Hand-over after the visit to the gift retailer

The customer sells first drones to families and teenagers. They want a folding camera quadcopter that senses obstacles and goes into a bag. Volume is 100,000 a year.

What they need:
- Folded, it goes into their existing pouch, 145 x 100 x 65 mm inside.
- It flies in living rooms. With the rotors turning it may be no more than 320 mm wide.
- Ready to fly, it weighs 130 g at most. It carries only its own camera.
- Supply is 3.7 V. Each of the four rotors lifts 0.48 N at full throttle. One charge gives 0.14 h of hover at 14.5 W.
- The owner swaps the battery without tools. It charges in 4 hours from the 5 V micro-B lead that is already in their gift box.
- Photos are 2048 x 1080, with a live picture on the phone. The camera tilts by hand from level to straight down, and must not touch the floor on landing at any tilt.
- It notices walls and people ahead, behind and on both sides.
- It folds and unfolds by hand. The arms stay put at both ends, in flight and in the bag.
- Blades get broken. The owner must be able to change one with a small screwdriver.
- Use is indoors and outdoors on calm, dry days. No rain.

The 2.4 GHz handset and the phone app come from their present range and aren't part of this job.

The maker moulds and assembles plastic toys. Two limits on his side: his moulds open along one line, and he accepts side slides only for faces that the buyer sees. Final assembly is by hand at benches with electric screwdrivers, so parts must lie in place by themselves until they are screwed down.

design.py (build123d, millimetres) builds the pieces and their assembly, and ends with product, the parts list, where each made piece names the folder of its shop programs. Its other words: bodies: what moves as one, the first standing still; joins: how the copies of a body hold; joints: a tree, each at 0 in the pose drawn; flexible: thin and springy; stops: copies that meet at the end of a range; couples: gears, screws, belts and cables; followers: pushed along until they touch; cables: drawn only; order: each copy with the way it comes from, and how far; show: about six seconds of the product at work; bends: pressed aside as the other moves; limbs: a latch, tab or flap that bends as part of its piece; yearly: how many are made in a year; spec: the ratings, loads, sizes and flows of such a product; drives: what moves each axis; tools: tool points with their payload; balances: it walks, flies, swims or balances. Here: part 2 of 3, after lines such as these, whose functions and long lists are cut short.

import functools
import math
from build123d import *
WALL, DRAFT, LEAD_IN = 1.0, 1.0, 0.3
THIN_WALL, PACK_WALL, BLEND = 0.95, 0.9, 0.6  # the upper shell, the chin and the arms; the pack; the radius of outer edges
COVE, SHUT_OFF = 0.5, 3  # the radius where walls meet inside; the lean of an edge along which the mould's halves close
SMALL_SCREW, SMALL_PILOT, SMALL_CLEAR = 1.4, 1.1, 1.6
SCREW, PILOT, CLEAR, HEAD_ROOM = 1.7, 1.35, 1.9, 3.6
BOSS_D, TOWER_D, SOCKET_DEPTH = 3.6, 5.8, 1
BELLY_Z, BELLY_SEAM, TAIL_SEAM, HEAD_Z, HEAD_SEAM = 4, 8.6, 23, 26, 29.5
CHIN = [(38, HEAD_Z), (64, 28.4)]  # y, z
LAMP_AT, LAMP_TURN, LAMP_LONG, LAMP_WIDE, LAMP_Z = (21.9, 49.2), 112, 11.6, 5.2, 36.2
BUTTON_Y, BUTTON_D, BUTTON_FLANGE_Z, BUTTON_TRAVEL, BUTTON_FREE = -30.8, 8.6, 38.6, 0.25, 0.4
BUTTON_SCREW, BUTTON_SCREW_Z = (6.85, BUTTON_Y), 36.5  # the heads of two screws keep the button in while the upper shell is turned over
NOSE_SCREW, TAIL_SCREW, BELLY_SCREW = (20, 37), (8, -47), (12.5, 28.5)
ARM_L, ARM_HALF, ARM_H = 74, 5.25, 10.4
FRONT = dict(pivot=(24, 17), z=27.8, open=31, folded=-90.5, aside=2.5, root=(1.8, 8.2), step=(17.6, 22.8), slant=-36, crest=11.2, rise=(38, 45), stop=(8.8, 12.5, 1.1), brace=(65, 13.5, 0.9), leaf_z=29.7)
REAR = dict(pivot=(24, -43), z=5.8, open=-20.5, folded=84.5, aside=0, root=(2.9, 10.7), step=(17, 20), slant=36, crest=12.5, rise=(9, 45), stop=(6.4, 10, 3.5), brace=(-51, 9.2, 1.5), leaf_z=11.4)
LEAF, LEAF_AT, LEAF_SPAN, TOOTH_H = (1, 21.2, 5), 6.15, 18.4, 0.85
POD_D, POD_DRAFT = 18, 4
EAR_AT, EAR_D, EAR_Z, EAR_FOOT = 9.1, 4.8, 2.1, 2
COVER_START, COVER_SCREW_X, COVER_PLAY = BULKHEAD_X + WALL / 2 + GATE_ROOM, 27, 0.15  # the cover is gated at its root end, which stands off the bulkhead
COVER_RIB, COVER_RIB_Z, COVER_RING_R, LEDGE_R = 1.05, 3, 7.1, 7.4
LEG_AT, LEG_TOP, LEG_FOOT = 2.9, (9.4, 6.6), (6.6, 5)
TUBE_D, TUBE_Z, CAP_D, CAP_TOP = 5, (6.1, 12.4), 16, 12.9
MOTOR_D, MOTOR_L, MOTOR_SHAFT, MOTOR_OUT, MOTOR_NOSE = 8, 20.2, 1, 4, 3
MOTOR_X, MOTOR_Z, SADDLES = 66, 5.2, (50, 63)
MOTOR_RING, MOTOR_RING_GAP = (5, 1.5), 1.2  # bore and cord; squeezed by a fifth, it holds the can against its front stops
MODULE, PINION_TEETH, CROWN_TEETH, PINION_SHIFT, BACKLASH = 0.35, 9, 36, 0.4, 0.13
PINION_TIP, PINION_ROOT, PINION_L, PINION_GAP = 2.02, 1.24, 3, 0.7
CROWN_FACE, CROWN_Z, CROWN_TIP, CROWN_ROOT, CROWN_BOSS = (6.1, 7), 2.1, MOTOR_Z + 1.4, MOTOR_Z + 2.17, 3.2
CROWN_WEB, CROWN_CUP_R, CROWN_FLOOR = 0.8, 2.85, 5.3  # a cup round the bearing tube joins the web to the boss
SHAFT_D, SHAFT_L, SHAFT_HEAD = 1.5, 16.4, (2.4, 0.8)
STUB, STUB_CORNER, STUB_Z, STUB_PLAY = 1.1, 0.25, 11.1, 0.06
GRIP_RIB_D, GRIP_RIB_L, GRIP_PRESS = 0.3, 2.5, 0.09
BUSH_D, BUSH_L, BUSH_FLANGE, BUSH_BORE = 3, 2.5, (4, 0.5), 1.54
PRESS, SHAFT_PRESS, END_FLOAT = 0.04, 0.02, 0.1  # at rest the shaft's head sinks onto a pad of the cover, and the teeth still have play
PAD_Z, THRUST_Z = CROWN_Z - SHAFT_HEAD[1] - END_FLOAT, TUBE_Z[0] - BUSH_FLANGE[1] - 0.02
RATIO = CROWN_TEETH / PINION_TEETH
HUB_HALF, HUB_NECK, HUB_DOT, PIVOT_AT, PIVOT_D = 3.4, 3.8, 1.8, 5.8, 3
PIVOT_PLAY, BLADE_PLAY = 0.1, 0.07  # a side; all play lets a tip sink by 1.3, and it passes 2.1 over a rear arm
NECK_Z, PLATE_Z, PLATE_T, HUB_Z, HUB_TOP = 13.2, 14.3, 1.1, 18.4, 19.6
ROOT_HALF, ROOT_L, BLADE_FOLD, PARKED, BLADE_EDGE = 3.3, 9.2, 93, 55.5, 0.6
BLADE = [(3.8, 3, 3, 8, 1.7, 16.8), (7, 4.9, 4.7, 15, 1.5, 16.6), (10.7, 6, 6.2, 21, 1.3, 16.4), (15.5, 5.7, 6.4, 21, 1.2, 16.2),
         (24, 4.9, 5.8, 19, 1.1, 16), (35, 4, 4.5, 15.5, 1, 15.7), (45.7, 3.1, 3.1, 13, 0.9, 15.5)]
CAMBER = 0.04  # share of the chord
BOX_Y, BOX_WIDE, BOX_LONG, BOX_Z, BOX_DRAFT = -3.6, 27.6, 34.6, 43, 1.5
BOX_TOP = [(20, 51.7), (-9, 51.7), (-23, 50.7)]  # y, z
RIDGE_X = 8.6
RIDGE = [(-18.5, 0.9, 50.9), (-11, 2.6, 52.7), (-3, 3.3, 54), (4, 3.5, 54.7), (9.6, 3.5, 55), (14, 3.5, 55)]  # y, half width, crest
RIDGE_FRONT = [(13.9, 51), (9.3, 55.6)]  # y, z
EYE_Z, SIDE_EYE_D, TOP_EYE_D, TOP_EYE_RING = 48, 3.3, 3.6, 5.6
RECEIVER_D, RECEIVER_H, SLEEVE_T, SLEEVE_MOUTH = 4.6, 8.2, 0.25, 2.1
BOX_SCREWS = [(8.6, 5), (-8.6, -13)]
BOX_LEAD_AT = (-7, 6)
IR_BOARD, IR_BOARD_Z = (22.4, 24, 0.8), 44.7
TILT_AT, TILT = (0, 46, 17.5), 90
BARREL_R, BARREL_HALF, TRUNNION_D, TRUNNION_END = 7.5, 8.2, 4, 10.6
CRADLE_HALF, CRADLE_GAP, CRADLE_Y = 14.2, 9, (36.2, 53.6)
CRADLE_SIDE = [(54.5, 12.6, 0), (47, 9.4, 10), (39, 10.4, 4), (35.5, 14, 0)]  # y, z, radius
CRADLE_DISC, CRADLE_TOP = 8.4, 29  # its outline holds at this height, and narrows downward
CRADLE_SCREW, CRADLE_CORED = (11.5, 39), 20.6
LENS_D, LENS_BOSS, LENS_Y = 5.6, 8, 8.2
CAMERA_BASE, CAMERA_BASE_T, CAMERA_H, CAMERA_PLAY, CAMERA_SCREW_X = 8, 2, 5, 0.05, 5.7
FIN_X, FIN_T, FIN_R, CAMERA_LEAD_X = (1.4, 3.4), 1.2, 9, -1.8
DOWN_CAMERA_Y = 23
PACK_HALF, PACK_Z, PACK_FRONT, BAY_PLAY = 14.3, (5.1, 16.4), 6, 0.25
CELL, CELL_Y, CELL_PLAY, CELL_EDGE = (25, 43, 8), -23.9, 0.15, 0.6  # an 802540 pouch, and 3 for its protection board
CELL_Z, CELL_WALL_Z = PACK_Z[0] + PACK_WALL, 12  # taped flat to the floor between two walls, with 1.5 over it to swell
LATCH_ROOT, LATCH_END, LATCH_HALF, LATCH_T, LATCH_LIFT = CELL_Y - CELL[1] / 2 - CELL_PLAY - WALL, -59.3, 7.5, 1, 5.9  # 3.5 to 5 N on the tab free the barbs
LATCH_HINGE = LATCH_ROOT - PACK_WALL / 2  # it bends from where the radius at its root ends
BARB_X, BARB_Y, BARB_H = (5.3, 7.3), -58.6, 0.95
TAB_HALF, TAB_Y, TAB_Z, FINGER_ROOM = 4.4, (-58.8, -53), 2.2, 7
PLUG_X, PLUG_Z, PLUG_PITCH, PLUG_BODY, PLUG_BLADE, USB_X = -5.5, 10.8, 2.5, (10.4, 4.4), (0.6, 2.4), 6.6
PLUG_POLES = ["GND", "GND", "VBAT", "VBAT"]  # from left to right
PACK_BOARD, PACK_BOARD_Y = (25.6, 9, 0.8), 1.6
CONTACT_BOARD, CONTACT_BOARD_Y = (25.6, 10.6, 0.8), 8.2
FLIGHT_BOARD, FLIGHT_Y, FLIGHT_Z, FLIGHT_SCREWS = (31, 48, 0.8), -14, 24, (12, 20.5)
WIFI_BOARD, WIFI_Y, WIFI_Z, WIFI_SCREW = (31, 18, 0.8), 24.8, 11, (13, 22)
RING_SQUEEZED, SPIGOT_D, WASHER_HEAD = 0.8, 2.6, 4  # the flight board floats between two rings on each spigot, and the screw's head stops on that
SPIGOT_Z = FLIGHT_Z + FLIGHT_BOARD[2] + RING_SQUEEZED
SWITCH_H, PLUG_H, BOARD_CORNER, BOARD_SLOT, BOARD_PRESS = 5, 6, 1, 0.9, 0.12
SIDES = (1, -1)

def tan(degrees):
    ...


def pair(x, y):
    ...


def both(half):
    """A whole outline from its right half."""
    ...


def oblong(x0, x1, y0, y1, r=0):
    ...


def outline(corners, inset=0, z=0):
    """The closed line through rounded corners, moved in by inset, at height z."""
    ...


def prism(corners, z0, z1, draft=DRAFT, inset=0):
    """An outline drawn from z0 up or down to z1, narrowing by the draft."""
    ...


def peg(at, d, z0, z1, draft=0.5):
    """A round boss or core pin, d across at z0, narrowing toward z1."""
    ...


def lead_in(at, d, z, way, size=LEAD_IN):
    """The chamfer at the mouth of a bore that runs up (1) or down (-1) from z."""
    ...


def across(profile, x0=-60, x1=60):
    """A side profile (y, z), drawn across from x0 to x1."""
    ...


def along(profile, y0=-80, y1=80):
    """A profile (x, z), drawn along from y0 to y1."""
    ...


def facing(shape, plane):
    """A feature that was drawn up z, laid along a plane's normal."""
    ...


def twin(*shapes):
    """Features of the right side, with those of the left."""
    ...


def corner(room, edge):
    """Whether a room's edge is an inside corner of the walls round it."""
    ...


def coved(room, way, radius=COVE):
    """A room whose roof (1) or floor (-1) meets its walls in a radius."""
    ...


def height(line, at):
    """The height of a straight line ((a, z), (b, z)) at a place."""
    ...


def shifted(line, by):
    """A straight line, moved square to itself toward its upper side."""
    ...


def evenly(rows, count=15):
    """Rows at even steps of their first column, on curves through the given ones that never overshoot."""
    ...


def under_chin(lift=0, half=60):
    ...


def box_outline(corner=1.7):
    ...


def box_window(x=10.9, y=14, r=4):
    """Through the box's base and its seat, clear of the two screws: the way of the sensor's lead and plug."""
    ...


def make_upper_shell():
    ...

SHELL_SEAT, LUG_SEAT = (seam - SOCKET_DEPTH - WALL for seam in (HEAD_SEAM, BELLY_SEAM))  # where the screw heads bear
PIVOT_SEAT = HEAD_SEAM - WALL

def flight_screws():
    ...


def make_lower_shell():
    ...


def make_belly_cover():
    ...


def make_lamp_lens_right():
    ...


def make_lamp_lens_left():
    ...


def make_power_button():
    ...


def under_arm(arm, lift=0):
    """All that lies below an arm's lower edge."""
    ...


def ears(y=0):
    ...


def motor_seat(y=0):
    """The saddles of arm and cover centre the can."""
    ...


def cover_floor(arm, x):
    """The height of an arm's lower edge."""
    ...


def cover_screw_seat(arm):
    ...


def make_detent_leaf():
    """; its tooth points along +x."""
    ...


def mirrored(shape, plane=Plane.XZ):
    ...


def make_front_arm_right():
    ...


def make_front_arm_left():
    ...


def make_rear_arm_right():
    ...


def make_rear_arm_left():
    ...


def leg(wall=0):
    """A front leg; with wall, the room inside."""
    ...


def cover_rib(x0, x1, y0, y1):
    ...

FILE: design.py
def arm_cover(arm, foot, ribs):
    """The plate that closes an arm from below and clamps its motor."""
    half, seat = ARM_HALF - WALL - COVER_PLAY, cover_screw_seat(arm)
    screw, ear = (COVER_SCREW_X, 0), turned([(0, -foot), (EAR_D / 2, -foot, 0.4 * foot), (EAR_D / 2, EAR_Z), (0, EAR_Z)])
    with BuildPart() as cover:
        with BuildSketch(Plane.XY.offset(-1)):
            with Locations(((COVER_START + ARM_L) / 2, 0)):
                Rectangle(ARM_L - COVER_START, 2 * half)
            with Locations((ARM_L, 0)):
                Circle(POD_D / 2 - WALL - COVER_PLAY)
        extrude(amount=6)
        add(under_arm(arm, WALL), mode=Mode.INTERSECT)
        add(under_arm(arm), mode=Mode.SUBTRACT)
        with Locations(*ears()):
            add(ear)
        add(ribs)
        add(peg(screw, 4.8, cover_floor(arm, COVER_SCREW_X) + 0.5, seat + WALL, 0))
        add([prism(oblong(x - 0.5, x + 0.5, -3, 3), WALL / 2, 2.4) for x in SADDLES])
        add(motor_seat(), mode=Mode.SUBTRACT)
        for at, under in (*((at, EAR_Z - WALL) for at in ears()), (screw, seat)):
            add([peg(at, 2.9, under, -3, 0), peg(at, SMALL_CLEAR, 0, 8, 0)], mode=Mode.SUBTRACT)
        with BuildSketch():
            with Locations(*((x, side * 1.7) for x in (COVER_START + 6.5, sum(SADDLES) / 2) for side in SIDES)):
                SlotOverall(10, 2.3)  # air passes along the channel and round the motor
        extrude(amount=5, mode=Mode.SUBTRACT)
    return cover.part


def make_front_arm_cover():
    """A ring and its spokes tie the leg to the screws' ears."""
    rotor, flank = (ARM_L, 0), LEG_TOP[1] / 2
    inside = peg(rotor, 2 * (COVER_RING_R - COVER_RIB), COVER_RIB_Z, -FRONT["z"])
    ring = peg(rotor, 2 * COVER_RING_R, COVER_RIB_Z, WALL / 2, -0.5) - inside
    spokes = [rib for side in SIDES for rib in (cover_rib(-5.9, 5.9, side * (flank - COVER_RIB + 0.05), side * (flank + 0.05)), cover_rib(0.6, 0.6 + COVER_RIB, side * 3, side * 6.5))]
    with BuildPart() as cover:
        add(arm_cover(FRONT, 0, [ring, *spokes]))
        add(leg())
        add(leg(WALL) & inside, mode=Mode.SUBTRACT)
        add(prism(oblong(ARM_L - 2, ARM_L + 0.6, -WALL / 2, WALL / 2), PAD_Z, -FRONT["z"], -0.5) & leg(WALL / 2).fuse(peg(rotor, 3, 0, 2, 0)))  # the shaft's pad
    return cover.part


def make_rear_arm_cover():
    """Two ribs from ear to ear carry the shaft's pad while a propeller is pushed on."""
    ribs = [cover_rib(side * 1.95, side * (1.95 + COVER_RIB), -6.6, 6.6) for side in SIDES]
    ends = [cover_rib(-2.5, 2.5, side * (COVER_RING_R - COVER_RIB), side * COVER_RING_R) for side in SIDES]
    return arm_cover(REAR, EAR_FOOT, [*ribs, *ends, peg((ARM_L, 0), 2, PAD_Z, WALL / 2, -DRAFT)])


def make_pod_cap():
    bore, rise = TUBE_D / 2 + 0.1, CAP_TOP - ARM_H
    with BuildPart() as cap:
        with BuildSketch(Plane.XZ):
            add(Face(outline([(CAP_D / 2, 0), (CAP_D / 2 - 0.1, 1.8, 1.1), (6.1, 1.8, 0.5), (5.7, 1.45, 0.3), (3.6, rise - 0.1, 1), (bore, rise - 0.1), (bore, rise - 1.05), (3.4, rise - 1.05), (5.6, 0.5), (6.9, 0.5), (7, 0)])))
        revolve(axis=Axis.Z)
    return cap.part


# ---- rotor drive
def pinion_half_tooth(r):
    """Half the angle that a pinion tooth takes at a radius, in radians."""
    pressure, pitch = math.radians(20), MODULE * PINION_TEETH / 2
    flank = math.acos(min(pitch * math.cos(pressure) / r, 1))
    return MODULE * (math.pi / 2 + 2 * PINION_SHIFT * math.tan(pressure)) / (2 * pitch) + math.tan(pressure) - pressure - math.tan(flank) + flank


BASE_R = MODULE * PINION_TEETH / 2 * math.cos(math.radians(20))


def make_pinion():
    def flank(r, side, tooth):
        return Vector(r, 0).rotate(Axis.Z, side * math.degrees(pinion_half_tooth(r)) + 360 * tooth / PINION_TEETH)

    middle = (BASE_R + PINION_TIP) / 2
    with BuildPart() as pinion:
        with BuildSketch():
            with BuildLine():
                for k in range(PINION_TEETH):
                    for side in SIDES:
                        Line(flank(PINION_ROOT, side, k), flank(BASE_R, side, k))
                        ThreePointArc(flank(BASE_R, side, k), flank(middle, side, k), flank(PINION_TIP, side, k))
                    Line(flank(PINION_TIP, -1, k), flank(PINION_TIP, 1, k))
                    Line(flank(PINION_ROOT, 1, k), flank(PINION_ROOT, -1, k + 1))
            make_face()
            Circle((MOTOR_SHAFT - SHAFT_PRESS) / 2, mode=Mode.SUBTRACT)
        extrude(amount=PINION_L)
    return pinion.part


def crown_tooth(r):
    """A crown tooth's section at a radius: the rack that rolls with the pinion there."""
    rolling = r / RATIO
    half, slope = rolling * (math.pi / PINION_TEETH - pinion_half_tooth(rolling)) - BACKLASH / 2, math.tan(math.acos(BASE_R / rolling))
    root, tip = ((half + (z - MOTOR_Z - rolling) * slope, z - CROWN_Z) for z in (CROWN_ROOT + 0.01, CROWN_TIP))
    return Wire.make_polygon([(r, side * w, z) for side, (w, z) in ((1, root), (1, tip), (-1, tip), (-1, root))])


def crown_profile():
    """Boss, cup and web: radius, height over the boss's foot."""
    bore, boss, cup = (SHAFT_D - SHAFT_PRESS) / 2, CROWN_BOSS / 2, CROWN_CUP_R
    floor, top = CROWN_FLOOR - CROWN_WEB, CROWN_ROOT + CROWN_WEB
    corners = [(bore, CROWN_Z + 0.15), (bore + 0.15, CROWN_Z), (boss - 0.05, CROWN_Z), (boss, floor), (cup + CROWN_WEB - 0.05, floor), (cup + CROWN_WEB, CROWN_ROOT), (CROWN_FACE[1], CROWN_ROOT),
               (CROWN_FACE[1], top), (cup + 0.05, top), (cup, CROWN_FLOOR), (boss, CROWN_FLOOR), (boss - 0.2, THRUST_Z), (bore, THRUST_Z)]
    return [(r, z - CROWN_Z) for r, z in corners]


def make_crown_gear():
    tooth = Solid.make_loft([crown_tooth(r) for r in (CROWN_FACE[0], CROWN_FACE[1] - 0.03)], ruled=True)
    with BuildPart() as gear:
        with BuildSketch(Plane.XZ):
            add(Face(outline(crown_profile())))
        revolve(axis=Axis.Z)
        with PolarLocations(0, CROWN_TEETH):
            add(tooth)
    return gear.part


def shaft_profile():
    """The head is crowned to run on its pad."""
    head, high, r = SHAFT_HEAD[0] / 2, SHAFT_HEAD[1], SHAFT_D / 2
    return [(0, -high), (0.4, -high), (head, 0.25 - high), (head, 0), (r, 0), (r, SHAFT_L - 0.3), (STUB / 2 - 0.1, SHAFT_L), (0, SHAFT_L)]


def square(z0, z1, under=0):
    """The shaft's square, made smaller by under."""
    return prism(oblong(-STUB / 2, STUB / 2, -STUB / 2, STUB / 2, STUB_CORNER), z0, z1, 0, under / 2)


def make_rotor_shaft():
    with BuildPart() as shaft:
        with BuildSketch(Plane.XZ):
            add(Face(outline(shaft_profile())))
        revolve(axis=Axis.Z)
        add(peg((0, 0), 3, STUB_Z, SHAFT_L + 1, 0) - square(0, SHAFT_L + 2), mode=Mode.SUBTRACT)
    return shaft.part


# ---- propellers
def hub_outline():
    return oblong(-PIVOT_AT - HUB_HALF, PIVOT_AT + HUB_HALF, -HUB_HALF, HUB_HALF, HUB_HALF)


def make_hub():
    seat, over, tip = PLATE_Z + PLATE_T, math.radians(BLADE_FOLD - 90), CROWN_Z + SHAFT_L
    stop = PIVOT_AT - ROOT_HALF / math.cos(over) - HUB_HALF * math.tan(over)
    rib = turned([(0, tip - GRIP_RIB_L - LEAD_IN), (GRIP_RIB_D / 2, tip - GRIP_RIB_L), (GRIP_RIB_D / 2, tip + 0.1), (0, tip + 0.1)])
    with BuildPart() as hub:
        add(prism(hub_outline(), HUB_Z, HUB_TOP))
        add(peg((0, 0), HUB_NECK, HUB_Z + 0.5, NECK_Z))
        add([peg(at, PIVOT_D, HUB_Z + 0.5, seat) for at in pair(PIVOT_AT, 0)])
        add([prism(oblong(-stop, stop, side * (HUB_HALF - 1.2), side * (HUB_HALF - 0.1)), HUB_Z + 0.5, seat, 0.5) for side in SIDES])  # the blades' stops
        add([lead_in((0, 0), SHAFT_D - 0.1, NECK_Z, 1), peg((0, 0), HUB_DOT, HUB_TOP, HUB_TOP - 0.2, 30)], mode=Mode.SUBTRACT)
        add(square(CAP_TOP, tip, -STUB_PLAY), mode=Mode.SUBTRACT)
        with PolarLocations((STUB - GRIP_PRESS + GRIP_RIB_D) / 2, 4):
            add(rib)
        add([peg(at, SMALL_PILOT, PLATE_Z, PLATE_Z + 4.5, 0) for at in pair(PIVOT_AT, 0)], mode=Mode.SUBTRACT)
    return hub.part


def make_hub_plate():
    with BuildPart() as plate:
        add(prism(hub_outline(), PLATE_Z + PLATE_T, PLATE_Z))
        Hole(HUB_NECK / 2 + 0.05, 20)
        with Locations(*pair(PIVOT_AT, 0)):
            Hole(SMALL_CLEAR / 2, 20)
    return plate.part


def camber(row, share):
    """A point of a blade's middle line; share runs from -1 at the trailing edge to 1 at the leading edge."""
    x, lead, trail, twist, _, z = row
    y = (lead - trail) / 2 + share * (lead + trail) / 2
    return Vector(x, y, z + y * tan(twist) + CAMBER * (lead + trail) * (1 - share**2))


def blade_section(row):
    faces = [[camber(row, share) + Vector(0, 0, side * thick / 2) for share, thick in ((-1, BLADE_EDGE), (0, row[4]), (1, BLADE_EDGE))] for side in SIDES]
    return Wire([Edge.make_three_point_arc(*faces[0]), Edge.make_line(faces[0][2], faces[1][2]), Edge.make_three_point_arc(*faces[1][::-1]), Edge.make_line(faces[1][0], faces[0][0])])


@functools.cache
def make_blade_a():
    """Turns anticlockwise, seen from above."""
    with BuildPart() as blade:
        with BuildSketch(Plane.XY.offset(PLATE_Z + PLATE_T + BLADE_PLAY)):
            with Locations(((ROOT_L - ROOT_HALF) / 2, 0)):
                SlotOverall(ROOT_L + ROOT_HALF, 2 * ROOT_HALF)
            Circle(PIVOT_D / 2 + PIVOT_PLAY, mode=Mode.SUBTRACT)
        extrude(amount=HUB_Z - PLATE_Z - PLATE_T - 2 * BLADE_PLAY)
        add(Solid.make_loft([blade_section(row) for row in evenly(BLADE)]))
    return blade.part


def make_blade_b():
    return mirrored(make_blade_a())


# ---- obstacle box
def ridge(wall=0):
    rows = [(y, half - 1.1 * wall, crest - 1.4 * wall) for y, half, crest in evenly(RIDGE, 8) if half > 2.7 * wall]
    foot = 50.6 - 1.2 * wall
    r = COVE * wall / WALL
    sections = [facing(outline([(RIDGE_X - half, foot), (RIDGE_X - half * 0.2, crest, r), (RIDGE_X + half * 0.2, crest, r), (RIDGE_X + half, foot)], z=-y), Plane.XZ) for y, half, crest in rows]
    front, end = shifted(RIDGE_FRONT, -wall), BOX_Y + BOX_LONG / 2 - 0.5 - wall
    return Solid.make_loft(sections) - across([(end, height(front, end)), front[1], (front[1][0], 60), (20, 60), (20, 45), (end, 45)])


def box_body(wall=0):
    top = [(y, z - 1.05 * wall, 60 * (k == 1)) for k, (y, z) in enumerate(BOX_TOP)]
    box = (prism(box_outline(2) if wall else box_outline(), BOX_Z - wall, 53, BOX_DRAFT, wall) - across([*top, (top[-1][0], 60), (top[0][0], 60)])).solid()
    if wall:
        box = coved(box, 1)
    else:
        box = box.fillet(BLEND, [edge for edge in box.edges() if edge.bounding_box().min.Z > EYE_Z and (edge.center() - Vector(0, BOX_TOP[1][0], edge.center().Z)).length > 8])
    return box.fuse(*twin(ridge(wall)))


def eyes():
    """The planes on the box's four walls through which the emitters look."""
    return [Plane((x * BOX_WIDE / 2, BOX_Y + y * BOX_LONG / 2, EYE_Z), x_dir=(-y, x, 0), z_dir=(x, y, 0)) for x, y in ((1, 0), (0, 1), (-1, 0), (0, -1))]


def make_sensor_cap():
    board_top, top = IR_BOARD_Z + IR_BOARD[2], BOX_TOP[1][1]
    with BuildPart() as cap:
        add(box_body())
        add(peg((0, BOX_Y), TOP_EYE_RING, top - 0.5, top + 0.4, 20))
        add(box_body(WALL), mode=Mode.SUBTRACT)
        add(peg((0, BOX_Y), RECEIVER_D + 0.4 + 2 * WALL, board_top, top - 0.5, -0.5))  # a well down to the board keeps the emitters' stray light from the receiver
        add(peg((0, BOX_Y), RECEIVER_D + 0.4, board_top, top - WALL), mode=Mode.SUBTRACT)
        add([peg(at, BOSS_D, board_top, 56, -0.5) & box_body(WALL / 2) for at in BOX_SCREWS])
        add([peg(at, PILOT, board_top, board_top + 4.2, 0) for at in BOX_SCREWS], mode=Mode.SUBTRACT)
        add(peg((0, BOX_Y), TOP_EYE_D, EYE_Z, 56, 0), mode=Mode.SUBTRACT)
        add([facing(peg((0, 0), SIDE_EYE_D, -1.6, 1, 0), plane) for plane in eyes()], mode=Mode.SUBTRACT)
    return cap.part


def make_sensor_base():
    with BuildPart() as base:
        add(prism(box_outline(4.5), BOX_Z, BOX_Z + WALL + 0.05, inset=WALL + 0.15))
        add([peg(at, BOSS_D + 0.4, BOX_Z + 0.5, IR_BOARD_Z) for at in BOX_SCREWS])
        add([box_window(), *(peg(at, CLEAR, BOX_Z - 1, IR_BOARD_Z + 1, 0) for at in BOX_SCREWS)], mode=Mode.SUBTRACT)
    return base.part


# ---- camera
def cradle_body(wall=0):
    side = [(y, z + 1.1 * wall, r) for y, z, r in CRADLE_SIDE]
    return prism(oblong(-CRADLE_HALF, CRADLE_HALF, *CRADLE_Y, 1.6), CRADLE_TOP, 8, inset=wall) - across([*side, (side[-1][0], 0), (side[0][0], 0)])


def cradle_gap():
    """The room between the cheeks, over the cross bar."""
    z = TILT_AT[2]
    room = prism(oblong(-CRADLE_GAP, CRADLE_GAP, 30, 60), 30, 5, 0.5, -(30 - z) * tan(0.5))
    return room - prism(oblong(-12, 12, 25, CRADLE_Y[0] + 1.9), z - FIN_T / 2, 4, -DRAFT)


def cradle_mouths():
    """Ahead of and behind the gap: tapering bevels that lean the cheeks' inner edges, where the mould's halves close."""
    ends = [(y - way * (CRADLE_TOP - top) * tan(DRAFT), way, top) for y, way, top in zip(CRADLE_Y[::-1], SIDES, (height(CHIN, CRADLE_Y[1]), HEAD_Z))]
    return [prism(both([(CRADLE_GAP + 0.2, y, 0), (CRADLE_GAP + 1.2, y + way, 0), (CRADLE_GAP + 1.2, y + 8 * way, 0)]), top + 1, 5, -SHUT_OFF) for y, way, top in ends]


def make_camera_cradle():
    _, y, z = TILT_AT
    r = TRUNNION_D / 2 + 0.1
    with BuildPart() as hollow:
        add(cradle_body(WALL + 0.1))
        add(prism(oblong(-CRADLE_GAP - 1.1, CRADLE_GAP + 1.1, 30, 60), 30, 5, -0.5), mode=Mode.SUBTRACT)
        add(twin(prism(oblong(9, 15, 30, CRADLE_SCREW[1] + 2.4), 30, 5, -0.5)), mode=Mode.SUBTRACT)
    with BuildPart() as cradle:
        add(cradle_body())
        add(under_chin(), mode=Mode.INTERSECT)
        add(twin(facing(peg((y, z), CRADLE_DISC, CRADLE_HALF - 0.8, CRADLE_HALF + 0.3, 15), Plane.YZ)))
        add([hollow.part, cradle_gap(), *cradle_mouths()], mode=Mode.SUBTRACT)
        add(across([(y - r, z - r, r), (y + r, z - r, r), (y + r, z + 0.5), (y + r + 0.15, 30), (y - r - 0.15, 30), (y - r, z + 0.5)], -CRADLE_GAP - 2, CRADLE_GAP + 2), mode=Mode.SUBTRACT)
        add(twin(peg(CRADLE_SCREW, SMALL_PILOT, 28, CRADLE_CORED + 1.2, 0), peg(CRADLE_SCREW, 2.7, 9, CRADLE_CORED, 0.6)), mode=Mode.SUBTRACT)
    return cradle.part


def barrel(wall=0):
    """Half of the camera's barrel, open toward -z."""
    drum = facing(peg((0, 0), 2 * (BARREL_R - wall), -12, 12, 0), Plane.YZ)
    return drum & prism(oblong(-BARREL_HALF, BARREL_HALF, -12, 12), -wall, 12, inset=wall)


def barrel_half():
    with BuildPart() as half:
        add(barrel())
        add(facing(peg((0, 0), TRUNNION_D, -TRUNNION_END, TRUNNION_END, 0), Plane.YZ) & prism(oblong(-12, 12, -5, 5), 0, 5, 0))
        add(barrel(WALL), mode=Mode.SUBTRACT)
    return half.part


def make_camera_front():
    """The lens looks along +z."""
    flat, seat = CAMERA_BASE / 2 + CAMERA_PLAY, LENS_Y - 0.2 - CAMERA_H + CAMERA_BASE_T
    with BuildPart() as front:
        add(barrel_half())
        add(peg((0, 0), LENS_BOSS, seat, LENS_Y, 3))
        add([peg(at, 2.9, 0, BARREL_R - 0.6, -0.5) for at in pair(CAMERA_SCREW_X, 0)])
        add(twin(*(prism(oblong(x, flat + WALL, -3.4, 3.4), z, BARREL_R, -0.5) & barrel(WALL / 2) for x, z in ((flat, seat - 1.5), (LENS_D / 2, seat)))))  # two flats keep the module level
        add([peg((0, 0), LENS_D + 0.1, 0, 10, 0), *(peg(at, SMALL_PILOT, 0, 4.7, 0) for at in pair(CAMERA_SCREW_X, 0))], mode=Mode.SUBTRACT)
    return front.part


def make_camera_back():
    """; +z is its outside, and +y points up."""
    with BuildPart() as rear:
        add(barrel_half())
        add(prism(oblong(*FIN_X, -FIN_T / 2, FIN_T / 2), BARREL_R - 0.5, FIN_R, 0))
        add([peg(at, 4.6, 0, 10, -0.5) & barrel(WALL / 2) for at in pair(CAMERA_SCREW_X, 0)])
        for at in pair(CAMERA_SCREW_X, 0):
            add([peg(at, 2.9, WALL, 10, -0.5), peg(at, SMALL_CLEAR, -1, 2, 0)], mode=Mode.SUBTRACT)
        add(prism(oblong(CAMERA_LEAD_X - 1.2, CAMERA_LEAD_X + 1.2, 1.2, 4.6, 1), 2, 10, 0), mode=Mode.SUBTRACT)
    return rear.part


# ---- pack
PACK = [(0, -62.3, 90), (PACK_HALF, -60.9, 1.5), (PACK_HALF, PACK_FRONT, 1.5)]
PACK_PORTS = [(PLUG_X, PLUG_BODY[0] / 2 + 0.15, PLUG_BODY[1] / 2 + 0.15), (USB_X, 4, 1.5)]  # x, half width, half height
LID_Z = PACK_Z[1] - PACK_WALL


def latch_slit():
    return prism(oblong(-LATCH_HALF - 1, LATCH_HALF + 1, LATCH_END - 1, LATCH_ROOT), PACK_Z[0] - 1, PACK_Z[0] + LATCH_T + 0.5, 0) - prism(oblong(-LATCH_HALF, LATCH_HALF, LATCH_END, LATCH_ROOT + 1), 0, 10, 0)


def pack_windows(grow=0):
    """Notches in the front wall for the two sockets; tongues of the lid close them from above."""
    return [prism(oblong(x - wide, x + wide, PACK_FRONT - 1.4, PACK_FRONT + 1), PLUG_Z - high, LID_Z + 1, -SHUT_OFF, -grow) for x, wide, high in PACK_PORTS]


def tab_room(wall=PACK_WALL):
    """The hollow of the finger tab."""
    return prism(oblong(-TAB_HALF, TAB_HALF, *TAB_Y, 1), PACK_Z[0] + LATCH_T + 0.3, TAB_Z + 0.3 + wall, 2, wall - 0.03)


def make_pack_case():
    bottom, board_x, board_y = PACK_Z[0], PACK_BOARD[0] / 2, PACK_BOARD_Y - PACK_BOARD[2] / 2
    end, lead_x, lead_z = CELL[1] / 2 + CELL_PLAY, -CELL_PADS[1][0], PLUG_Z + CELL_PADS[1][1]
    with BuildPart() as rooms:
        add(prism(both(PACK), LID_Z, CELL_Z, 0.5, PACK_WALL))
        split(bisect_by=Plane.XY.offset(CELL_WALL_Z), keep=Keep.BOTTOM)
        add([prism(oblong(-PACK_HALF, PACK_HALF, CELL_Y + side * end, CELL_Y + side * (end + WALL)), CELL_WALL_Z, bottom, -0.5) for side in SIDES], mode=Mode.SUBTRACT)  # the cell's end stops
        add(twin(prism(oblong(board_x - 0.9, PACK_HALF, CELL_Y + end + 0.5, board_y + 1.6), bottom, CELL_WALL_Z, 0.5)), mode=Mode.SUBTRACT)  # the board's guides
    with BuildPart() as case:
        add(prism(both(PACK), LID_Z, bottom, 0.5))
        fillet(case.edges().group_by(Axis.Z)[0], BLEND)
        add(prism(both(PACK), LID_Z, CELL_WALL_Z, 0.5, PACK_WALL), mode=Mode.SUBTRACT)
        add([room.fillet(PACK_WALL / 2, [edge for edge in room.edges() if edge.center().Z < CELL_WALL_Z - 1 and corner(room, edge)]) for room in rooms.solids()], mode=Mode.SUBTRACT)
        add(prism(oblong(lead_x - 0.9, lead_x + 0.9, CELL_Y + end - 1, CELL_Y + end + 2), lead_z - 0.9, LID_Z, -0.5), mode=Mode.SUBTRACT)  # way of its leads
        add(twin(prism(oblong(board_x - 2, board_x + 0.1, board_y - BOARD_SLOT / 2, board_y + BOARD_SLOT / 2), PLUG_Z - PACK_BOARD[1] / 2, LID_Z, -0.5)), mode=Mode.SUBTRACT)
        add(prism(oblong(-LATCH_HALF - 0.2, LATCH_HALF + 0.2, LATCH_END - 0.2, LATCH_ROOT + 0.4), bottom + 0.4, bottom + LATCH_T, 0))
        add([latch_slit(), *pack_windows()], mode=Mode.SUBTRACT)
        add(twin(across([(BARB_Y, bottom + 0.3), (BARB_Y, bottom - BARB_H), (BARB_Y + 0.5, bottom - BARB_H), (BARB_Y + 2.8, bottom), (BARB_Y + 2.8, bottom + 0.3)], *BARB_X)))
        add(prism(oblong(-TAB_HALF, TAB_HALF, *TAB_Y, 1), bottom + 0.3, TAB_Z, 2))
        add(tab_room(), mode=Mode.SUBTRACT)
        add([across([(y - 0.8, TAB_Z - 0.3), (y, TAB_Z + 0.3), (y + 0.8, TAB_Z - 0.3)], -6, 6) for y in (sum(TAB_Y) / 2 + k * 1.4 for k in (-1, 0, 1))], mode=Mode.SUBTRACT)  # grip
    return case.part


def make_pack_lid():
    inside, stop = PACK_HALF - PACK_WALL, PACK_Z[0] + LATCH_T + (LATCH_HINGE - LATCH_END) * tan(LATCH_LIFT)
    with BuildPart() as lid:
        add(prism(both(PACK), LID_Z, PACK_Z[1]))
        add(prism(oblong(-11, 11, -59.8, -58.65), LID_Z + 0.3, LID_Z - 1))
        add(prism(oblong(-3, 3, -59.75, -58.7), LID_Z + 0.3, stop, 0.5))  # the latch's stop
        add(twin(*(prism(oblong(inside - 1.2, inside - 0.05, y, y + 2.8, 0.45), LID_Z + 0.3, LID_Z - 1) for y in (-60, PACK_FRONT - PACK_WALL - 2.85))))  # a tongue in each corner
        for (x, wide, high), window in zip(PACK_PORTS, pack_windows(-0.05)):
            add(prism(oblong(x - wide - 1, x + wide + 1, PACK_FRONT - 1.1, PACK_FRONT - 0.05), LID_Z + 0.3, PLUG_Z + high, 0.5) & window)
        add(across([(PACK_FRONT - 1.2, PACK_Z[1] + 0.05), (PACK_FRONT + 0.1, PACK_Z[1] - 0.45), (PACK_FRONT + 0.1, PACK_Z[1] + 0.05)]), mode=Mode.SUBTRACT)  # leads in under the deck
    return lid.part


# ---- bare boards; places are in each board's own plane
WIRE_HOLE, POWER_HOLE, SPIGOT_HOLE, LAND_HOLE, LAND_PITCH = 0.6, 1.1, SPIGOT_D + 0.2, 0.65, 1.27
FLIGHT_HOLES = [(x, y - FLIGHT_Y) for x, y in flight_screws()]
SUPPLY_PADS = pair(2, 21.6)  # plus, minus
MOTOR_PADS = [[(side * 13.8, end * y) for y in (15.6, 13)] for end in SIDES for side in SIDES]  # plus, switched
LAMP_PADS = [[(side * x, 22.2) for x in (5.6, 7.8)] for side in SIDES]  # anode, cathode
SENSOR_SOCKET, WIFI_SOCKET, RADIO_PAD, SWITCH_AT = (-5.5, 16.4), (5, 16.4), (-7.4, -21.6), (0, BUTTON_Y - FLIGHT_Y)
SENSOR_WAYS, WIFI_WAYS, LEAD_PITCH = 3, 4, 1  # the two leads carry unlike voltages, so their plugs differ
WIFI_HOLES = pair(BELLY_SCREW[0], BELLY_SCREW[1] - WIFI_Y)
WIFI_LANDS = {"flight": (11.6, -7.4), "nose": (-11.6, -7.4), "down": (-11.6, -4.1)}
IR_HOLES = [(x, y - BOX_Y) for x, y in BOX_SCREWS]
IR_LAND = (BOX_LEAD_AT[0], BOX_LEAD_AT[1] - BOX_Y)
LED_L, LED_PITCH, EMITTER_LEGS, EMITTER_BACK = 5.16, 2.54, 1.2, 6.5  # T-1 lamps
USB_LEGS = [(-2.8, -1.075, 1.2), (2.8, -1.075, 1.2), (0, 1.075, 1.6)]  # x, y, length of the slot; Molex 105133
CELL_PADS, CONTACT_PADS = [(-1.1, 2.2), (-1.1, -2.2)], pair(2, 3.5)  # plus, minus


def land(at, count=4):
    return [(at[0] + (k - (count - 1) / 2) * LAND_PITCH, at[1]) for k in range(count)]


def plug_pins(x=0, way=1):
    """The legs in the order of PLUG_POLES; way is -1 on the pack board, whose x runs to the left."""
    return [(way * (x + (k - (len(PLUG_POLES) - 1) / 2) * PLUG_PITCH), 0) for k in range(len(PLUG_POLES))]


def emitter_legs():
    feet = [[eye.from_local_coords((side * LED_PITCH / 2, 0, -EMITTER_BACK - EMITTER_LEGS)) for side in SIDES] for eye in eyes()]
    return [[(p.X, p.Y - BOX_Y) for p in two] for two in feet]


def bare_board(size, holes, slots=()):
    with BuildPart() as board:
        with BuildSketch():
            RectangleRounded(size[0], size[1], BOARD_CORNER)
            for d, places in holes:
                with Locations(*places):
                    Circle(d / 2, mode=Mode.SUBTRACT)
            for at, long in slots:
                with Locations(at):
                    SlotOverall(long, 0.5, mode=Mode.SUBTRACT)
        extrude(amount=size[2])
    return board.part


def make_flight_board():
    return bare_board(FLIGHT_BOARD, [(SPIGOT_HOLE, FLIGHT_HOLES), (POWER_HOLE, SUPPLY_PADS), (WIRE_HOLE, sum(MOTOR_PADS + LAMP_PADS, [RADIO_PAD]))])


def make_wifi_board():
    return bare_board(WIFI_BOARD, [(CLEAR, WIFI_HOLES), (SMALL_CLEAR, [(WIFI_SCREW[0], WIFI_SCREW[1] - WIFI_Y)]), (LAND_HOLE, sum(map(land, WIFI_LANDS.values()), []))])


def make_infrared_board():
    return bare_board(IR_BOARD, [(CLEAR, IR_HOLES), (LAND_HOLE, land(IR_LAND) + land((0, 0), 3)), (0.9, sum(emitter_legs(), []))])


def make_pack_board():
    return bare_board(PACK_BOARD, [(POWER_HOLE, plug_pins(PLUG_X, -1) + CELL_PADS)], [((x - USB_X, y), long) for x, y, long in USB_LEGS])


def make_contact_board():
    return bare_board(CONTACT_BOARD, [(POWER_HOLE, plug_pins(PLUG_X) + CONTACT_PADS)])


# ---- bought parts
def turned(profile):
    with BuildPart() as part:
        with BuildSketch(Plane.XZ):
            add(Face(outline(profile)))
        revolve(axis=Axis.Z)
    return part.part


def make_screw(d, length, washer=0):
    """Pan-head tapping screw with a cross recess; washer is the diameter of a flange under its head."""
    head, high = 0.95 * d, 0.83 * d
    with BuildPart() as screw:
        add(turned([(0, -length), (0.15, -length), (d / 2, 0.8 * d - length), (d / 2, 0), (head, 0), (head, 0.48 * d), (0.68 * head, high), (0, high)]))
        if washer:
            Cylinder(washer / 2, 0.3, align=(Align.CENTER, Align.CENTER, Align.MIN))
        with Locations(*(Location((0, 0, high), (0, 0, turn)) for turn in (0, 90))):
            Box(d, d / 4, high, mode=Mode.SUBTRACT)
    return screw.part


def make_motor():
    r, bore = MOTOR_D / 2, MOTOR_SHAFT / 2 + 0.03
    return turned([(0, -MOTOR_L), (r, -MOTOR_L, 0.2), (r, 0, 0.4), (MOTOR_NOSE / 2, 0), (MOTOR_NOSE / 2, 0.5), (bore, 0.5), (bore, 2 - MOTOR_L), (0, 2 - MOTOR_L)])


def make_motor_shaft():
    r = MOTOR_SHAFT / 2
    return turned([(0, 3 - MOTOR_L), (r, 3 - MOTOR_L), (r, MOTOR_OUT - 0.1), (r - 0.1, MOTOR_OUT), (0, MOTOR_OUT)])


def make_bush():
    """The flange stands on z = 0."""
    (flange, thick), bore, r = BUSH_FLANGE, BUSH_BORE / 2, BUSH_D / 2
    return turned([(bore, thick - BUSH_L), (r - 0.2, thick - BUSH_L), (r, thick - BUSH_L + 0.3), (r, 0), (flange / 2, 0), (flange / 2, thick), (bore, thick)])


def make_ring(bore, cord=1):
    with BuildPart() as ring:
        Torus((bore + cord) / 2, cord / 2)
    return ring.part


def bulb():
    return turned([(0, 0), (1.9, 0), (1.9, 1), (1.5, 1), (1.5, LED_L, 1.4), (0, LED_L)])


def make_lamp():
    with BuildPart() as lamp:
        add(bulb())
        with Locations(*pair(LED_PITCH / 2, 0)):
            Box(0.5, 0.5, 2.5, align=(Align.CENTER, Align.CENTER, Align.MAX))
    return lamp.part


def make_emitter():
    """Its legs are bent toward -y, down to the board."""
    drop = EYE_Z - IR_BOARD_Z + 0.5
    with BuildPart() as emitter:
        add(bulb())
        for x, _ in pair(LED_PITCH / 2, 0):
            add(across([(0.25, 0.1), (0.25, -EMITTER_LEGS - 0.25), (-drop, -EMITTER_LEGS - 0.25), (-drop, 0.25 - EMITTER_LEGS), (-0.25, 0.25 - EMITTER_LEGS), (-0.25, 0.1)], x - 0.25, x + 0.25))
    return emitter.part


def make_sleeve():
    """Shrunk onto an emitter's bulb: it leaves only the tip of the lens open."""
    r, top = 1.5 - SHAFT_PRESS / 2, LED_L + SLEEVE_T
    with BuildPart() as sleeve:
        add(turned([(0, 1), (r + SLEEVE_T, 1), (r + SLEEVE_T, top, 1.4 + SLEEVE_T), (0, top)]))
        add([turned([(0, 0), (r, 0), (r, LED_L, 1.4), (0, LED_L)]), peg((0, 0), SLEEVE_MOUTH, 0, top + 1, 0)], mode=Mode.SUBTRACT)
    return sleeve.part

def make_receiver():
    """It stands on the board's top, z = 0."""
    with BuildPart() as receiver:
        add(turned([(0, 0), (RECEIVER_D / 2, 0), (RECEIVER_D / 2, 4), (1.7, 4), (1.7, RECEIVER_H, 1.6), (0, RECEIVER_H)]))
        with Locations(*land((0, 0), 3)):
            Box(0.4, 0.4, 1.3, align=(Align.CENTER, Align.CENTER, Align.MAX))
    return receiver.part


def make_camera_module():
    with BuildPart() as module:
        Box(CAMERA_BASE, CAMERA_BASE, CAMERA_BASE_T, align=(Align.CENTER, Align.CENTER, Align.MIN))
        add(turned([(0, 1), (LENS_D / 2, 1), (LENS_D / 2, CAMERA_H, 0.3), (1.9, CAMERA_H), (1.1, CAMERA_H - 0.7), (0, CAMERA_H - 0.4)]))
    return module.part


def make_cell():
    wide, long, thick = CELL
    with BuildPart() as cell:
        Box(wide, long, thick, align=(Align.CENTER, Align.CENTER, Align.MIN))
        fillet(cell.edges().filter_by(Axis.Y), 0.25 * thick)
        fillet(cell.faces().filter_by(Axis.Y).edges(), CELL_EDGE)
    return cell.part


def make_pack_socket():
    """Battery socket, 2.5 pitch: its sprung contacts grip blades of 0.6, and each slot's mouth takes them from 0.7 aside."""
    (thick, high), deep = PLUG_BLADE, 4.3
    slot = along(both([(0, 0.5, 0), (thick / 2 - 0.04, 0.5, 0), (thick / 2 - 0.04, deep - 1, 0), (thick / 2 + 0.55, deep + 0.05, 0)]), -high / 2 - 0.55, high / 2 + 0.55)
    with BuildPart() as socket:
        Box(*PLUG_BODY, deep, align=(Align.CENTER, Align.CENTER, Align.MIN))
        with Locations(*plug_pins()):
            Box(0.5, 0.8, PACK_BOARD[2] + 0.8, align=(Align.CENTER, Align.CENTER, Align.MAX))
            add(slot, mode=Mode.SUBTRACT)
    return socket.part


def make_contact_header():
    """Battery header, 2.5 pitch, with bevelled blades."""
    thick, high = PLUG_BLADE
    blade = along(both([(thick / 2, 1, 0), (thick / 2, 5.2, 0), (0.1, 5.8, 0)]), -high / 2, high / 2)
    with BuildPart() as header:
        Box(*PLUG_BODY, 2, align=(Align.CENTER, Align.CENTER, Align.MIN))
        with Locations(*plug_pins()):
            Box(0.5, 0.8, CONTACT_BOARD[2] + 0.8, align=(Align.CENTER, Align.CENTER, Align.MAX))
            add(blade)
    return header.part


def make_usb_socket():
    """Its mouth takes a USB micro-B plug, 6.9 x 1.85."""
    mouth = both([(2.7, -0.925, 0.2), (3.45, -0.2, 0.2), (3.45, 0.925, 0.3)])
    with BuildPart() as socket:
        add(prism(mouth, 0, 4.6, 0, -0.28))
        add(prism(mouth, 1, 5, 0), mode=Mode.SUBTRACT)
        with Locations((0, 0.35, 2.3)):
            Box(5, 0.6, 2.8)
        for x, y, long in USB_LEGS:
            with Locations((x, y, 0.3)):
                Box(long - 0.4, 0.25, 1.4, align=(Align.CENTER, Align.CENTER, Align.MAX))
    return socket.part


def keyed_mouth(half):
    return both([(half + 0.2, -1, 0), (half + 0.2, 0.2, 0), (half + 0.6, 0.2, 0), (half + 0.6, 1, 0)])


def make_lead_socket(ways):
    """JST SH, top entry."""
    half = ways * LEAD_PITCH / 2
    with BuildPart() as socket:
        add(prism(oblong(-half - 1, half + 1, -1.45, 1.45), 0, 4.25, 0))
        add(prism(keyed_mouth(half), 1, 5, 0), mode=Mode.SUBTRACT)
    return socket.part


def make_lead_plug(ways):
    half = ways * LEAD_PITCH / 2
    with BuildPart() as plug:
        add(prism(keyed_mouth(half), 1, 4.3, 0, -0.015))
        add(prism(oblong(-half - 0.6, half + 0.6, -1.4, 1.4), 4.3, PLUG_H, 0))
    return plug.part


def make_switch():
    with BuildPart() as switch:
        Box(6, 6, 3.5, align=(Align.CENTER, Align.CENTER, Align.MIN))
        with GridLocations(7.4, 4.5, 2, 2):
            Box(1.6, 0.7, 0.3, align=(Align.CENTER, Align.CENTER, Align.MIN))
        add(peg((0, 0), 3.6, 2.7 - BUTTON_TRAVEL, 4, 0), mode=Mode.SUBTRACT)
    return switch.part


def make_switch_plunger():
    return turned([(0, 2.7), (1.75, 2.7), (1.75, SWITCH_H, 0.2), (0, SWITCH_H)])


# ---- places
CORNERS = [("front right", FRONT, 1), ("front left", FRONT, -1), ("rear right", REAR, 1), ("rear left", REAR, -1)]
SPIN = [1, -1, -1, 1]  # 1: anticlockwise, seen from above
FLIP = Rot(180, 0, 0)
ARM_AT = [Pos(side * arm["pivot"][0], arm["pivot"][1], arm["z"]) * Rot(0, 0, 90 + side * (arm["open"] - 90)) for _, arm, side in CORNERS]
BEAM_AT = [at * Pos(0, side * arm["aside"], 0) for at, (_, arm, side) in zip(ARM_AT, CORNERS)]
POD_AT = [at * Pos(ARM_L, 0, 0) for at in BEAM_AT]
MOTOR_AT = [at * Pos(MOTOR_X, 0, MOTOR_Z) * Rot(0, 90, 0) for at in BEAM_AT]
LEAF_PLACES = [Pos(side * (arm["pivot"][0] - LEAF_AT), arm["pivot"][1], arm["leaf_z"]) * Rot(0, 0, 90 - side * 90) for _, arm, side in CORNERS]
HUB_AT = [Pos(at.position) * Rot(0, 0, 90 + spin * (90 - PARKED)) for at, spin in zip(POD_AT, SPIN)]
BLADE_AT = [[at * Rot(0, 0, turn) * Pos(PIVOT_AT, 0, 0) for turn in (0, 180)] for at in HUB_AT]
FLIGHT_AT, WIFI_AT, IR_AT = Pos(0, FLIGHT_Y, FLIGHT_Z), Pos(0, WIFI_Y, WIFI_Z), Pos(0, BOX_Y, IR_BOARD_Z)
FLIGHT_TOP = FLIGHT_AT * Pos(0, 0, FLIGHT_BOARD[2])
PACK_BOARD_AT = Location(Plane((0, PACK_BOARD_Y - PACK_BOARD[2], PLUG_Z), x_dir=(-1, 0, 0), z_dir=(0, 1, 0)))
CONTACT_AT = Pos(0, CONTACT_BOARD_Y + CONTACT_BOARD[2], PLUG_Z) * Rot(90, 0, 0)
CAMERA_FRONT_AT, CAMERA_BACK_AT = Pos(TILT_AT) * Rot(-90, 0, 0), Pos(TILT_AT) * Rot(90, 0, 0)
MODULE_AT = [CAMERA_FRONT_AT * Pos(0, 0, LENS_Y - 0.2 - CAMERA_H), Pos(0, DOWN_CAMERA_Y, BELLY_Z + 0.3 + CAMERA_H) * FLIP]
LAMP_PLACES = [Pos(x, y, LAMP_Z - 2) for x, y in pair(*LAMP_AT)]
SHELL_SCREWS = [*((*at, SHELL_SEAT) for place in (NOSE_SCREW, TAIL_SCREW) for at in pair(*place)),
                *((*at, LUG_SEAT) for at in pair(*REAR["pivot"])), *((*at, WIFI_Z - WALL) for at in pair(*BELLY_SCREW))]
BOARD_SCREWS = [*(Pos(*at, SPIGOT_Z) for at in flight_screws()), *(Pos(*at, BUTTON_SCREW_Z) * FLIP for at in pair(*BUTTON_SCREW)), Pos(*WIFI_SCREW, WIFI_Z + WIFI_BOARD[2])]

if __name__ == "__main__":
    front_cover, rear_cover, cap, bush, pinion, gear, shaft = make_front_arm_cover(), make_rear_arm_cover(), make_pod_cap(), make_bush(), make_pinion(), make_crown_gear(), make_rotor_shaft()
    motor, motor_shaft, hub, plate, blade_a, blade_b = make_motor(), make_motor_shaft(), make_hub(), make_hub_plate(), make_blade_a(), make_blade_b()
    shell_screw, box_screw, long_screw, short_screw = make_screw(SCREW, 6), make_screw(SCREW, 7), make_screw(SMALL_SCREW, 5), make_screw(SMALL_SCREW, 4)
    lamp, emitter, module, board_ring, tilt_ring = make_lamp(), make_emitter(), make_camera_module(), make_ring(SPIGOT_D - 0.1), make_ring(TRUNNION_D)
    leaf, motor_ring, sleeve, pivot_screw, board_screw = make_detent_leaf(), make_ring(*MOTOR_RING), make_sleeve(), make_screw(SCREW, 8), make_screw(SMALL_SCREW, 5, WASHER_HEAD)
    assembly = Compound(children=[
        Location() * make_lower_shell(),  # Lower shell-1
        Location() * make_upper_shell(),  # Upper shell-1
        Location() * make_belly_cover(),  # Belly cover-1
        *[Pos(at) * FLIP * shell_screw for at in SHELL_SCREWS],  # Shell screw
        *[Pos(*at, PIVOT_SEAT) * FLIP * pivot_screw for at in pair(*FRONT["pivot"])],  # Pivot screw
        Location() * make_lamp_lens_right(),  # Lamp lens right-1
        Location() * make_lamp_lens_left(),  # Lamp lens left-1
        *[at * lamp for at in LAMP_PLACES],  # Lamp
        Pos(0, BUTTON_Y, 0) * make_power_button(),  # Power button-1
        ARM_AT[0] * make_front_arm_right(),  # Front arm right-1
        ARM_AT[1] * make_front_arm_left(),  # Front arm left-1
        ARM_AT[2] * make_rear_arm_right(),  # Rear arm right-1
        ARM_AT[3] * make_rear_arm_left(),  # Rear arm left-1
        *[at * leaf for at in LEAF_PLACES],  # Detent leaf
        *[at * front_cover for at in BEAM_AT[:2]],  # Front arm cover
        *[at * rear_cover for at in BEAM_AT[2:]],  # Rear arm cover
        *[at * Pos(p) * FLIP * short_screw for at, (_, arm, _) in zip(BEAM_AT, CORNERS) for p in (*((*e, EAR_Z - WALL) for e in ears()), (COVER_SCREW_X, 0, cover_screw_seat(arm)))],  # Arm screw
        *[at * Pos(0, 0, ARM_H) * cap for at in POD_AT],  # Pod cap
        *[at * end * bush for at in POD_AT for end in (Pos(0, 0, TUBE_Z[1]), Pos(0, 0, TUBE_Z[0]) * FLIP)],  # Bush
        *[at * motor for at in MOTOR_AT],  # Motor
        *[at * Pos(0, 0, -MOTOR_L - MOTOR_RING_GAP / 2) * motor_ring for at in MOTOR_AT],  # Motor ring
        *[at * motor_shaft for at in MOTOR_AT],  # Motor shaft
        *[at * Pos(0, 0, PINION_GAP) * pinion for at in MOTOR_AT],  # Pinion
        *[at * Pos(0, 0, CROWN_Z) * Rot(0, 0, 180) * gear for at in POD_AT],  # Crown gear
        *[at * Pos(0, 0, CROWN_Z) * shaft for at in HUB_AT],  # Rotor shaft
        *[at * hub for at in HUB_AT],  # Hub
        *[at * plate for at in HUB_AT],  # Hub plate
        *[at * blade_a for at in BLADE_AT[0] + BLADE_AT[3]],  # Blade A
        *[at * blade_b for at in BLADE_AT[1] + BLADE_AT[2]],  # Blade B
        *[at * Pos(0, 0, PLATE_Z) * FLIP * short_screw for at in sum(BLADE_AT, [])],  # Blade screw
        Location() * make_sensor_base(),  # Sensor base-1
        Location() * make_sensor_cap(),  # Sensor cap-1
        IR_AT * make_infrared_board(),  # Infrared board-1
        *[Location(eye) * Pos(0, 0, -EMITTER_BACK) * emitter for eye in eyes()],  # Emitter
        *[Location(eye) * Pos(0, 0, -EMITTER_BACK) * sleeve for eye in eyes()],  # Emitter sleeve
        IR_AT * Pos(0, 0, IR_BOARD[2]) * make_receiver(),  # Receiver-1
        *[Pos(*at, BOX_Z - WALL) * FLIP * box_screw for at in BOX_SCREWS],  # Sensor screw
        Location() * make_camera_cradle(),  # Camera cradle-1
        CAMERA_FRONT_AT * make_camera_front(),  # Camera front-1
        CAMERA_BACK_AT * make_camera_back(),  # Camera back-1
        MODULE_AT[0] * module,  # Camera module-1
        MODULE_AT[1] * module,  # Flow camera-1
        *[CAMERA_BACK_AT * Pos(*at, WALL) * short_screw for at in pair(CAMERA_SCREW_X, 0)],  # Camera screw
        *[Pos(*at, height(CHIN, CRADLE_SCREW[1]) + 1.4) * long_screw for at in pair(*CRADLE_SCREW)],  # Cradle screw
        *[Pos(TILT_AT) * Pos(*at) * Rot(0, 90, 0) * tilt_ring for at in pair((BARREL_HALF + CRADLE_GAP) / 2, 0)],  # Tilt ring
        FLIGHT_AT * make_flight_board(),  # Flight board-1
        *[Pos(*at, z - RING_SQUEEZED / 2) * board_ring for z in (FLIGHT_Z, SPIGOT_Z) for at in flight_screws()],  # Board ring
        *[at * board_screw for at in BOARD_SCREWS],  # Board screw
        FLIGHT_TOP * Pos(SWITCH_AT) * make_switch(),  # Switch-1
        FLIGHT_TOP * Pos(SWITCH_AT) * make_switch_plunger(),  # Switch plunger-1
        FLIGHT_TOP * Pos(WIFI_SOCKET) * make_lead_socket(WIFI_WAYS),  # Lead socket-1
        FLIGHT_TOP * Pos(WIFI_SOCKET) * make_lead_plug(WIFI_WAYS),  # Lead plug-1
        FLIGHT_TOP * Pos(SENSOR_SOCKET) * make_lead_socket(SENSOR_WAYS),  # Sensor socket-1
        FLIGHT_TOP * Pos(SENSOR_SOCKET) * make_lead_plug(SENSOR_WAYS),  # Sensor plug-1
        WIFI_AT * make_wifi_board(),  # Wifi board-1
        CONTACT_AT * make_contact_board(),  # Contact board-1
        CONTACT_AT * Pos(PLUG_X, 0, CONTACT_BOARD[2]) * make_contact_header(),  # Contact header-1
        Location() * make_pack_case(),  # Pack case-1
        Location() * make_pack_lid(),  # Pack lid-1
        Pos(0, CELL_Y, CELL_Z) * make_cell(),  # Cell-1
        PACK_BOARD_AT * make_pack_board(),  # Pack board-1
        PACK_BOARD_AT * Pos(-PLUG_X, 0, PACK_BOARD[2]) * make_pack_socket(),  # Pack socket-1
        PACK_BOARD_AT * Pos(-USB_X, 0, PACK_BOARD[2]) * make_usb_socket(),  # Charging socket-1
    ])


# ---- the product
def made(name, material="ABS", finish="#a4a5a7 paint"):
    return {name: {"folder": name.lower().replace(" ", "_"), "material": material, "finish": finish}}


def unit(name, bought, material, finish, grams):
    return {name: {"bought": bought, "material": material, "finish": finish, "grams": grams}}


def copies(name, *numbers):
    return [f"{name}-{n}" for n in numbers]


def point(place, *at):
    return [round(v, 3) for v in (place * Pos(*at)).position] if at else [round(v, 3) for v in place.position]


def heading(place, *way):
    return [round(v, 4) for v in (place * Pos(*way)).position - place.position]


def put(names, way=None, travel=20):
    names = [names] if isinstance(names, str) else names
    return {"put": names, "from": way, "travel": travel} if way else {"put": names}


UP, DOWN, AHEAD, BEHIND = [0, 0, 1], [0, 0, -1], [0, 1, 0], [0, -1, 0]
BLACK, DARK = "#26272a plastic", "#4a4b4e plastic"
MOTOR_NAME = "coreless motor 8 x 20.2, knurled shaft 1 x 4, 3.7 V, 55000 rpm"  # sold as a clockwise and an anticlockwise kind of one shape, two of each
SWITCH_NAME = "tactile switch 6 x 6 x 5, surface mount, 1.6 N"
MOTOR_RATED, MOTOR_STALL, MOTOR_RPM, GEAR_YIELD = 0.0012, 0.0045, 55000, 0.85  # N m, N m, without load
LIFT = 0.48  # N a rotor at 3.7 V and 9800 rpm, 1.7 times its share of the weight; it hovers at 7500 rpm on 3.9 A in all
NAMES = [name for name, _, _ in CORNERS]
ARMS = ["Front arm right-1", "Front arm left-1", "Rear arm right-1", "Rear arm left-1"]
COVERS = copies("Front arm cover", 1, 2) + copies("Rear arm cover", 1, 2)
BLADES = [copies("Blade A", 1, 2), copies("Blade B", 1, 2), copies("Blade B", 3, 4), copies("Blade A", 3, 4)]
FOLD = [abs(arm["folded"] - arm["open"]) for _, arm, _ in CORNERS]


def stowed(k):
    """The hub across the body and both blades laid back along the arm."""
    name, arm, side = CORNERS[k]
    blade = PARKED if arm is REAR else 180 - PARKED
    turn = (180 if arm is REAR else 0) - (blade + arm["folded"] - arm["open"])
    return {f"{name} rotor": side * SPIN[k] * turn, f"{name} blade 1": side * BLADE_FOLD, f"{name} blade 2": -side * BLADE_FOLD}


def folded(*ks):
    return {f"{NAMES[k]} arm": FOLD[k] for k in ks}


bodies, joins, joints, stops, couples, drives, bends, arm_steps = {"frame": ["Lower shell-1"]}, [], [], [], [], [], [], []
for k, (name, arm, side) in enumerate(CORNERS):
    n, shell = k + 1, "Upper shell-1" if arm is FRONT else "Lower shell-1"
    bushes, arm_screws, blade_screws = copies("Bush", 2 * n - 1, 2 * n), copies("Arm screw", 3 * n - 2, 3 * n - 1, 3 * n), copies("Blade screw", 2 * n - 1, 2 * n)
    bodies[f"{name} arm"] = [ARMS[k], COVERS[k], f"Pod cap-{n}", f"Motor-{n}", f"Motor ring-{n}", *bushes, *arm_screws]
    bodies[f"{name} motor"] = [f"Motor shaft-{n}", f"Pinion-{n}"]
    bodies[f"{name} rotor"] = [f"Rotor shaft-{n}", f"Crown gear-{n}", f"Hub-{n}", f"Hub plate-{n}", *blade_screws]
    # Pinion and gear are pressed onto knurls, and the hub onto the shaft's square: it is pulled off to change a blade. The bushes are also shut in by their flanges
    joins += [[f"Pod cap-{n}", ARMS[k], "glue"], *([bush, ARMS[k], "press"] for bush in bushes),
              [f"Pinion-{n}", f"Motor shaft-{n}", "press"], [f"Crown gear-{n}", f"Rotor shaft-{n}", "press"], [f"Hub-{n}", f"Rotor shaft-{n}", "press"]]
    first = stowed(k) | (stowed(k + 2) | folded(k + 2) if arm is FRONT else {})  # a front leg swings through the open rear arm's place
    joints += [{"name": f"{name} arm", "type": "hinge", "on": "frame", "moves": f"{name} arm", "at": point(ARM_AT[k], 0, 0, MOTOR_Z),
                "axis": [0, 0, side * math.copysign(1, arm["folded"] - arm["open"])], "range": [0, FOLD[k]], "after": first, "holds_by": [f"Detent leaf-{n}", ARMS[k]]},
               {"name": f"{name} rotor", "type": "hinge", "on": f"{name} arm", "moves": f"{name} rotor", "at": point(POD_AT[k], 0, 0, ARM_H), "axis": [0, 0, SPIN[k]]},
               {"name": f"{name} motor", "type": "hinge", "on": f"{name} arm", "moves": f"{name} motor", "at": point(MOTOR_AT[k]), "axis": heading(MOTOR_AT[k], 0, 0, 1)}]
    stops += [{"joint": f"{name} arm", "at": end, "between": [ARMS[k], shell]} for end in (0, FOLD[k])]
    for b, (blade, at) in enumerate(zip(BLADES[k], BLADE_AT[k]), 1):
        bodies[f"{name} blade {b}"] = [blade]
        joints.append({"name": f"{name} blade {b}", "type": "hinge", "on": f"{name} rotor", "moves": f"{name} blade {b}", "at": point(at, 0, 0, BLADE[0][5]), "axis": UP,
                       "range": [-BLADE_FOLD, BLADE_FOLD], "holds_by": "load"})  # it swings freely, and is flung out as the rotor turns
        stops += [{"joint": f"{name} blade {b}", "at": end * BLADE_FOLD, "between": [blade, f"Hub-{n}"]} for end in SIDES]
    couples.append({"follows": f"{name} motor", "drive": f"{name} rotor", "ratio": SPIN[k] * RATIO, "between": [f"Pinion-{n}", f"Crown gear-{n}"]})
    drives.append({"joint": f"{name} rotor", "by": [f"Motor-{n}", f"Motor shaft-{n}"], "rated": round(MOTOR_RATED * RATIO * GEAR_YIELD, 4),
                   "peak": round(MOTOR_STALL * RATIO * GEAR_YIELD, 4), "speed": MOTOR_RPM * 6 / RATIO, "brake": False})
    bends.append([f"Detent leaf-{n}", ARMS[k]])
    arm_steps += [
        {"group": f"{name} motor", "steps": [put([f"Motor-{n}", f"Motor shaft-{n}"]), put(f"Pinion-{n}", heading(MOTOR_AT[k], 0, 0, 1), 8)]},
        {"group": f"{name} spindle", "steps": [put(f"Rotor shaft-{n}"), put(f"Crown gear-{n}", UP)]},
        {"group": f"{name} propeller", "steps": [put(f"Hub-{n}"), put(BLADES[k], DOWN, 10), put(f"Hub plate-{n}", DOWN, 10), put(blade_screws, DOWN, 10)]},
        {"group": f"{name} arm", "steps": [put(ARMS[k]), put(bushes[0], UP, 8), put(bushes[1], DOWN, 12), put(f"Pod cap-{n}", UP, 8), put(f"@{name} spindle", DOWN, 25), put(f"@{name} motor", DOWN, 15),
                                           put(f"Motor ring-{n}", DOWN, 15), put(COVERS[k], DOWN, 10), put(arm_screws, DOWN, 12), put(f"@{name} propeller", UP, 12)]}]

bodies |= {"camera": ["Camera front-1", "Camera back-1", "Camera module-1", *copies("Camera screw", 1, 2), *copies("Tilt ring", 1, 2)],
           "pack": ["Pack case-1", "Pack lid-1", "Cell-1", "Pack board-1", "Pack socket-1", "Charging socket-1"], "button": ["Power button-1"], "plunger": ["Switch plunger-1"]}
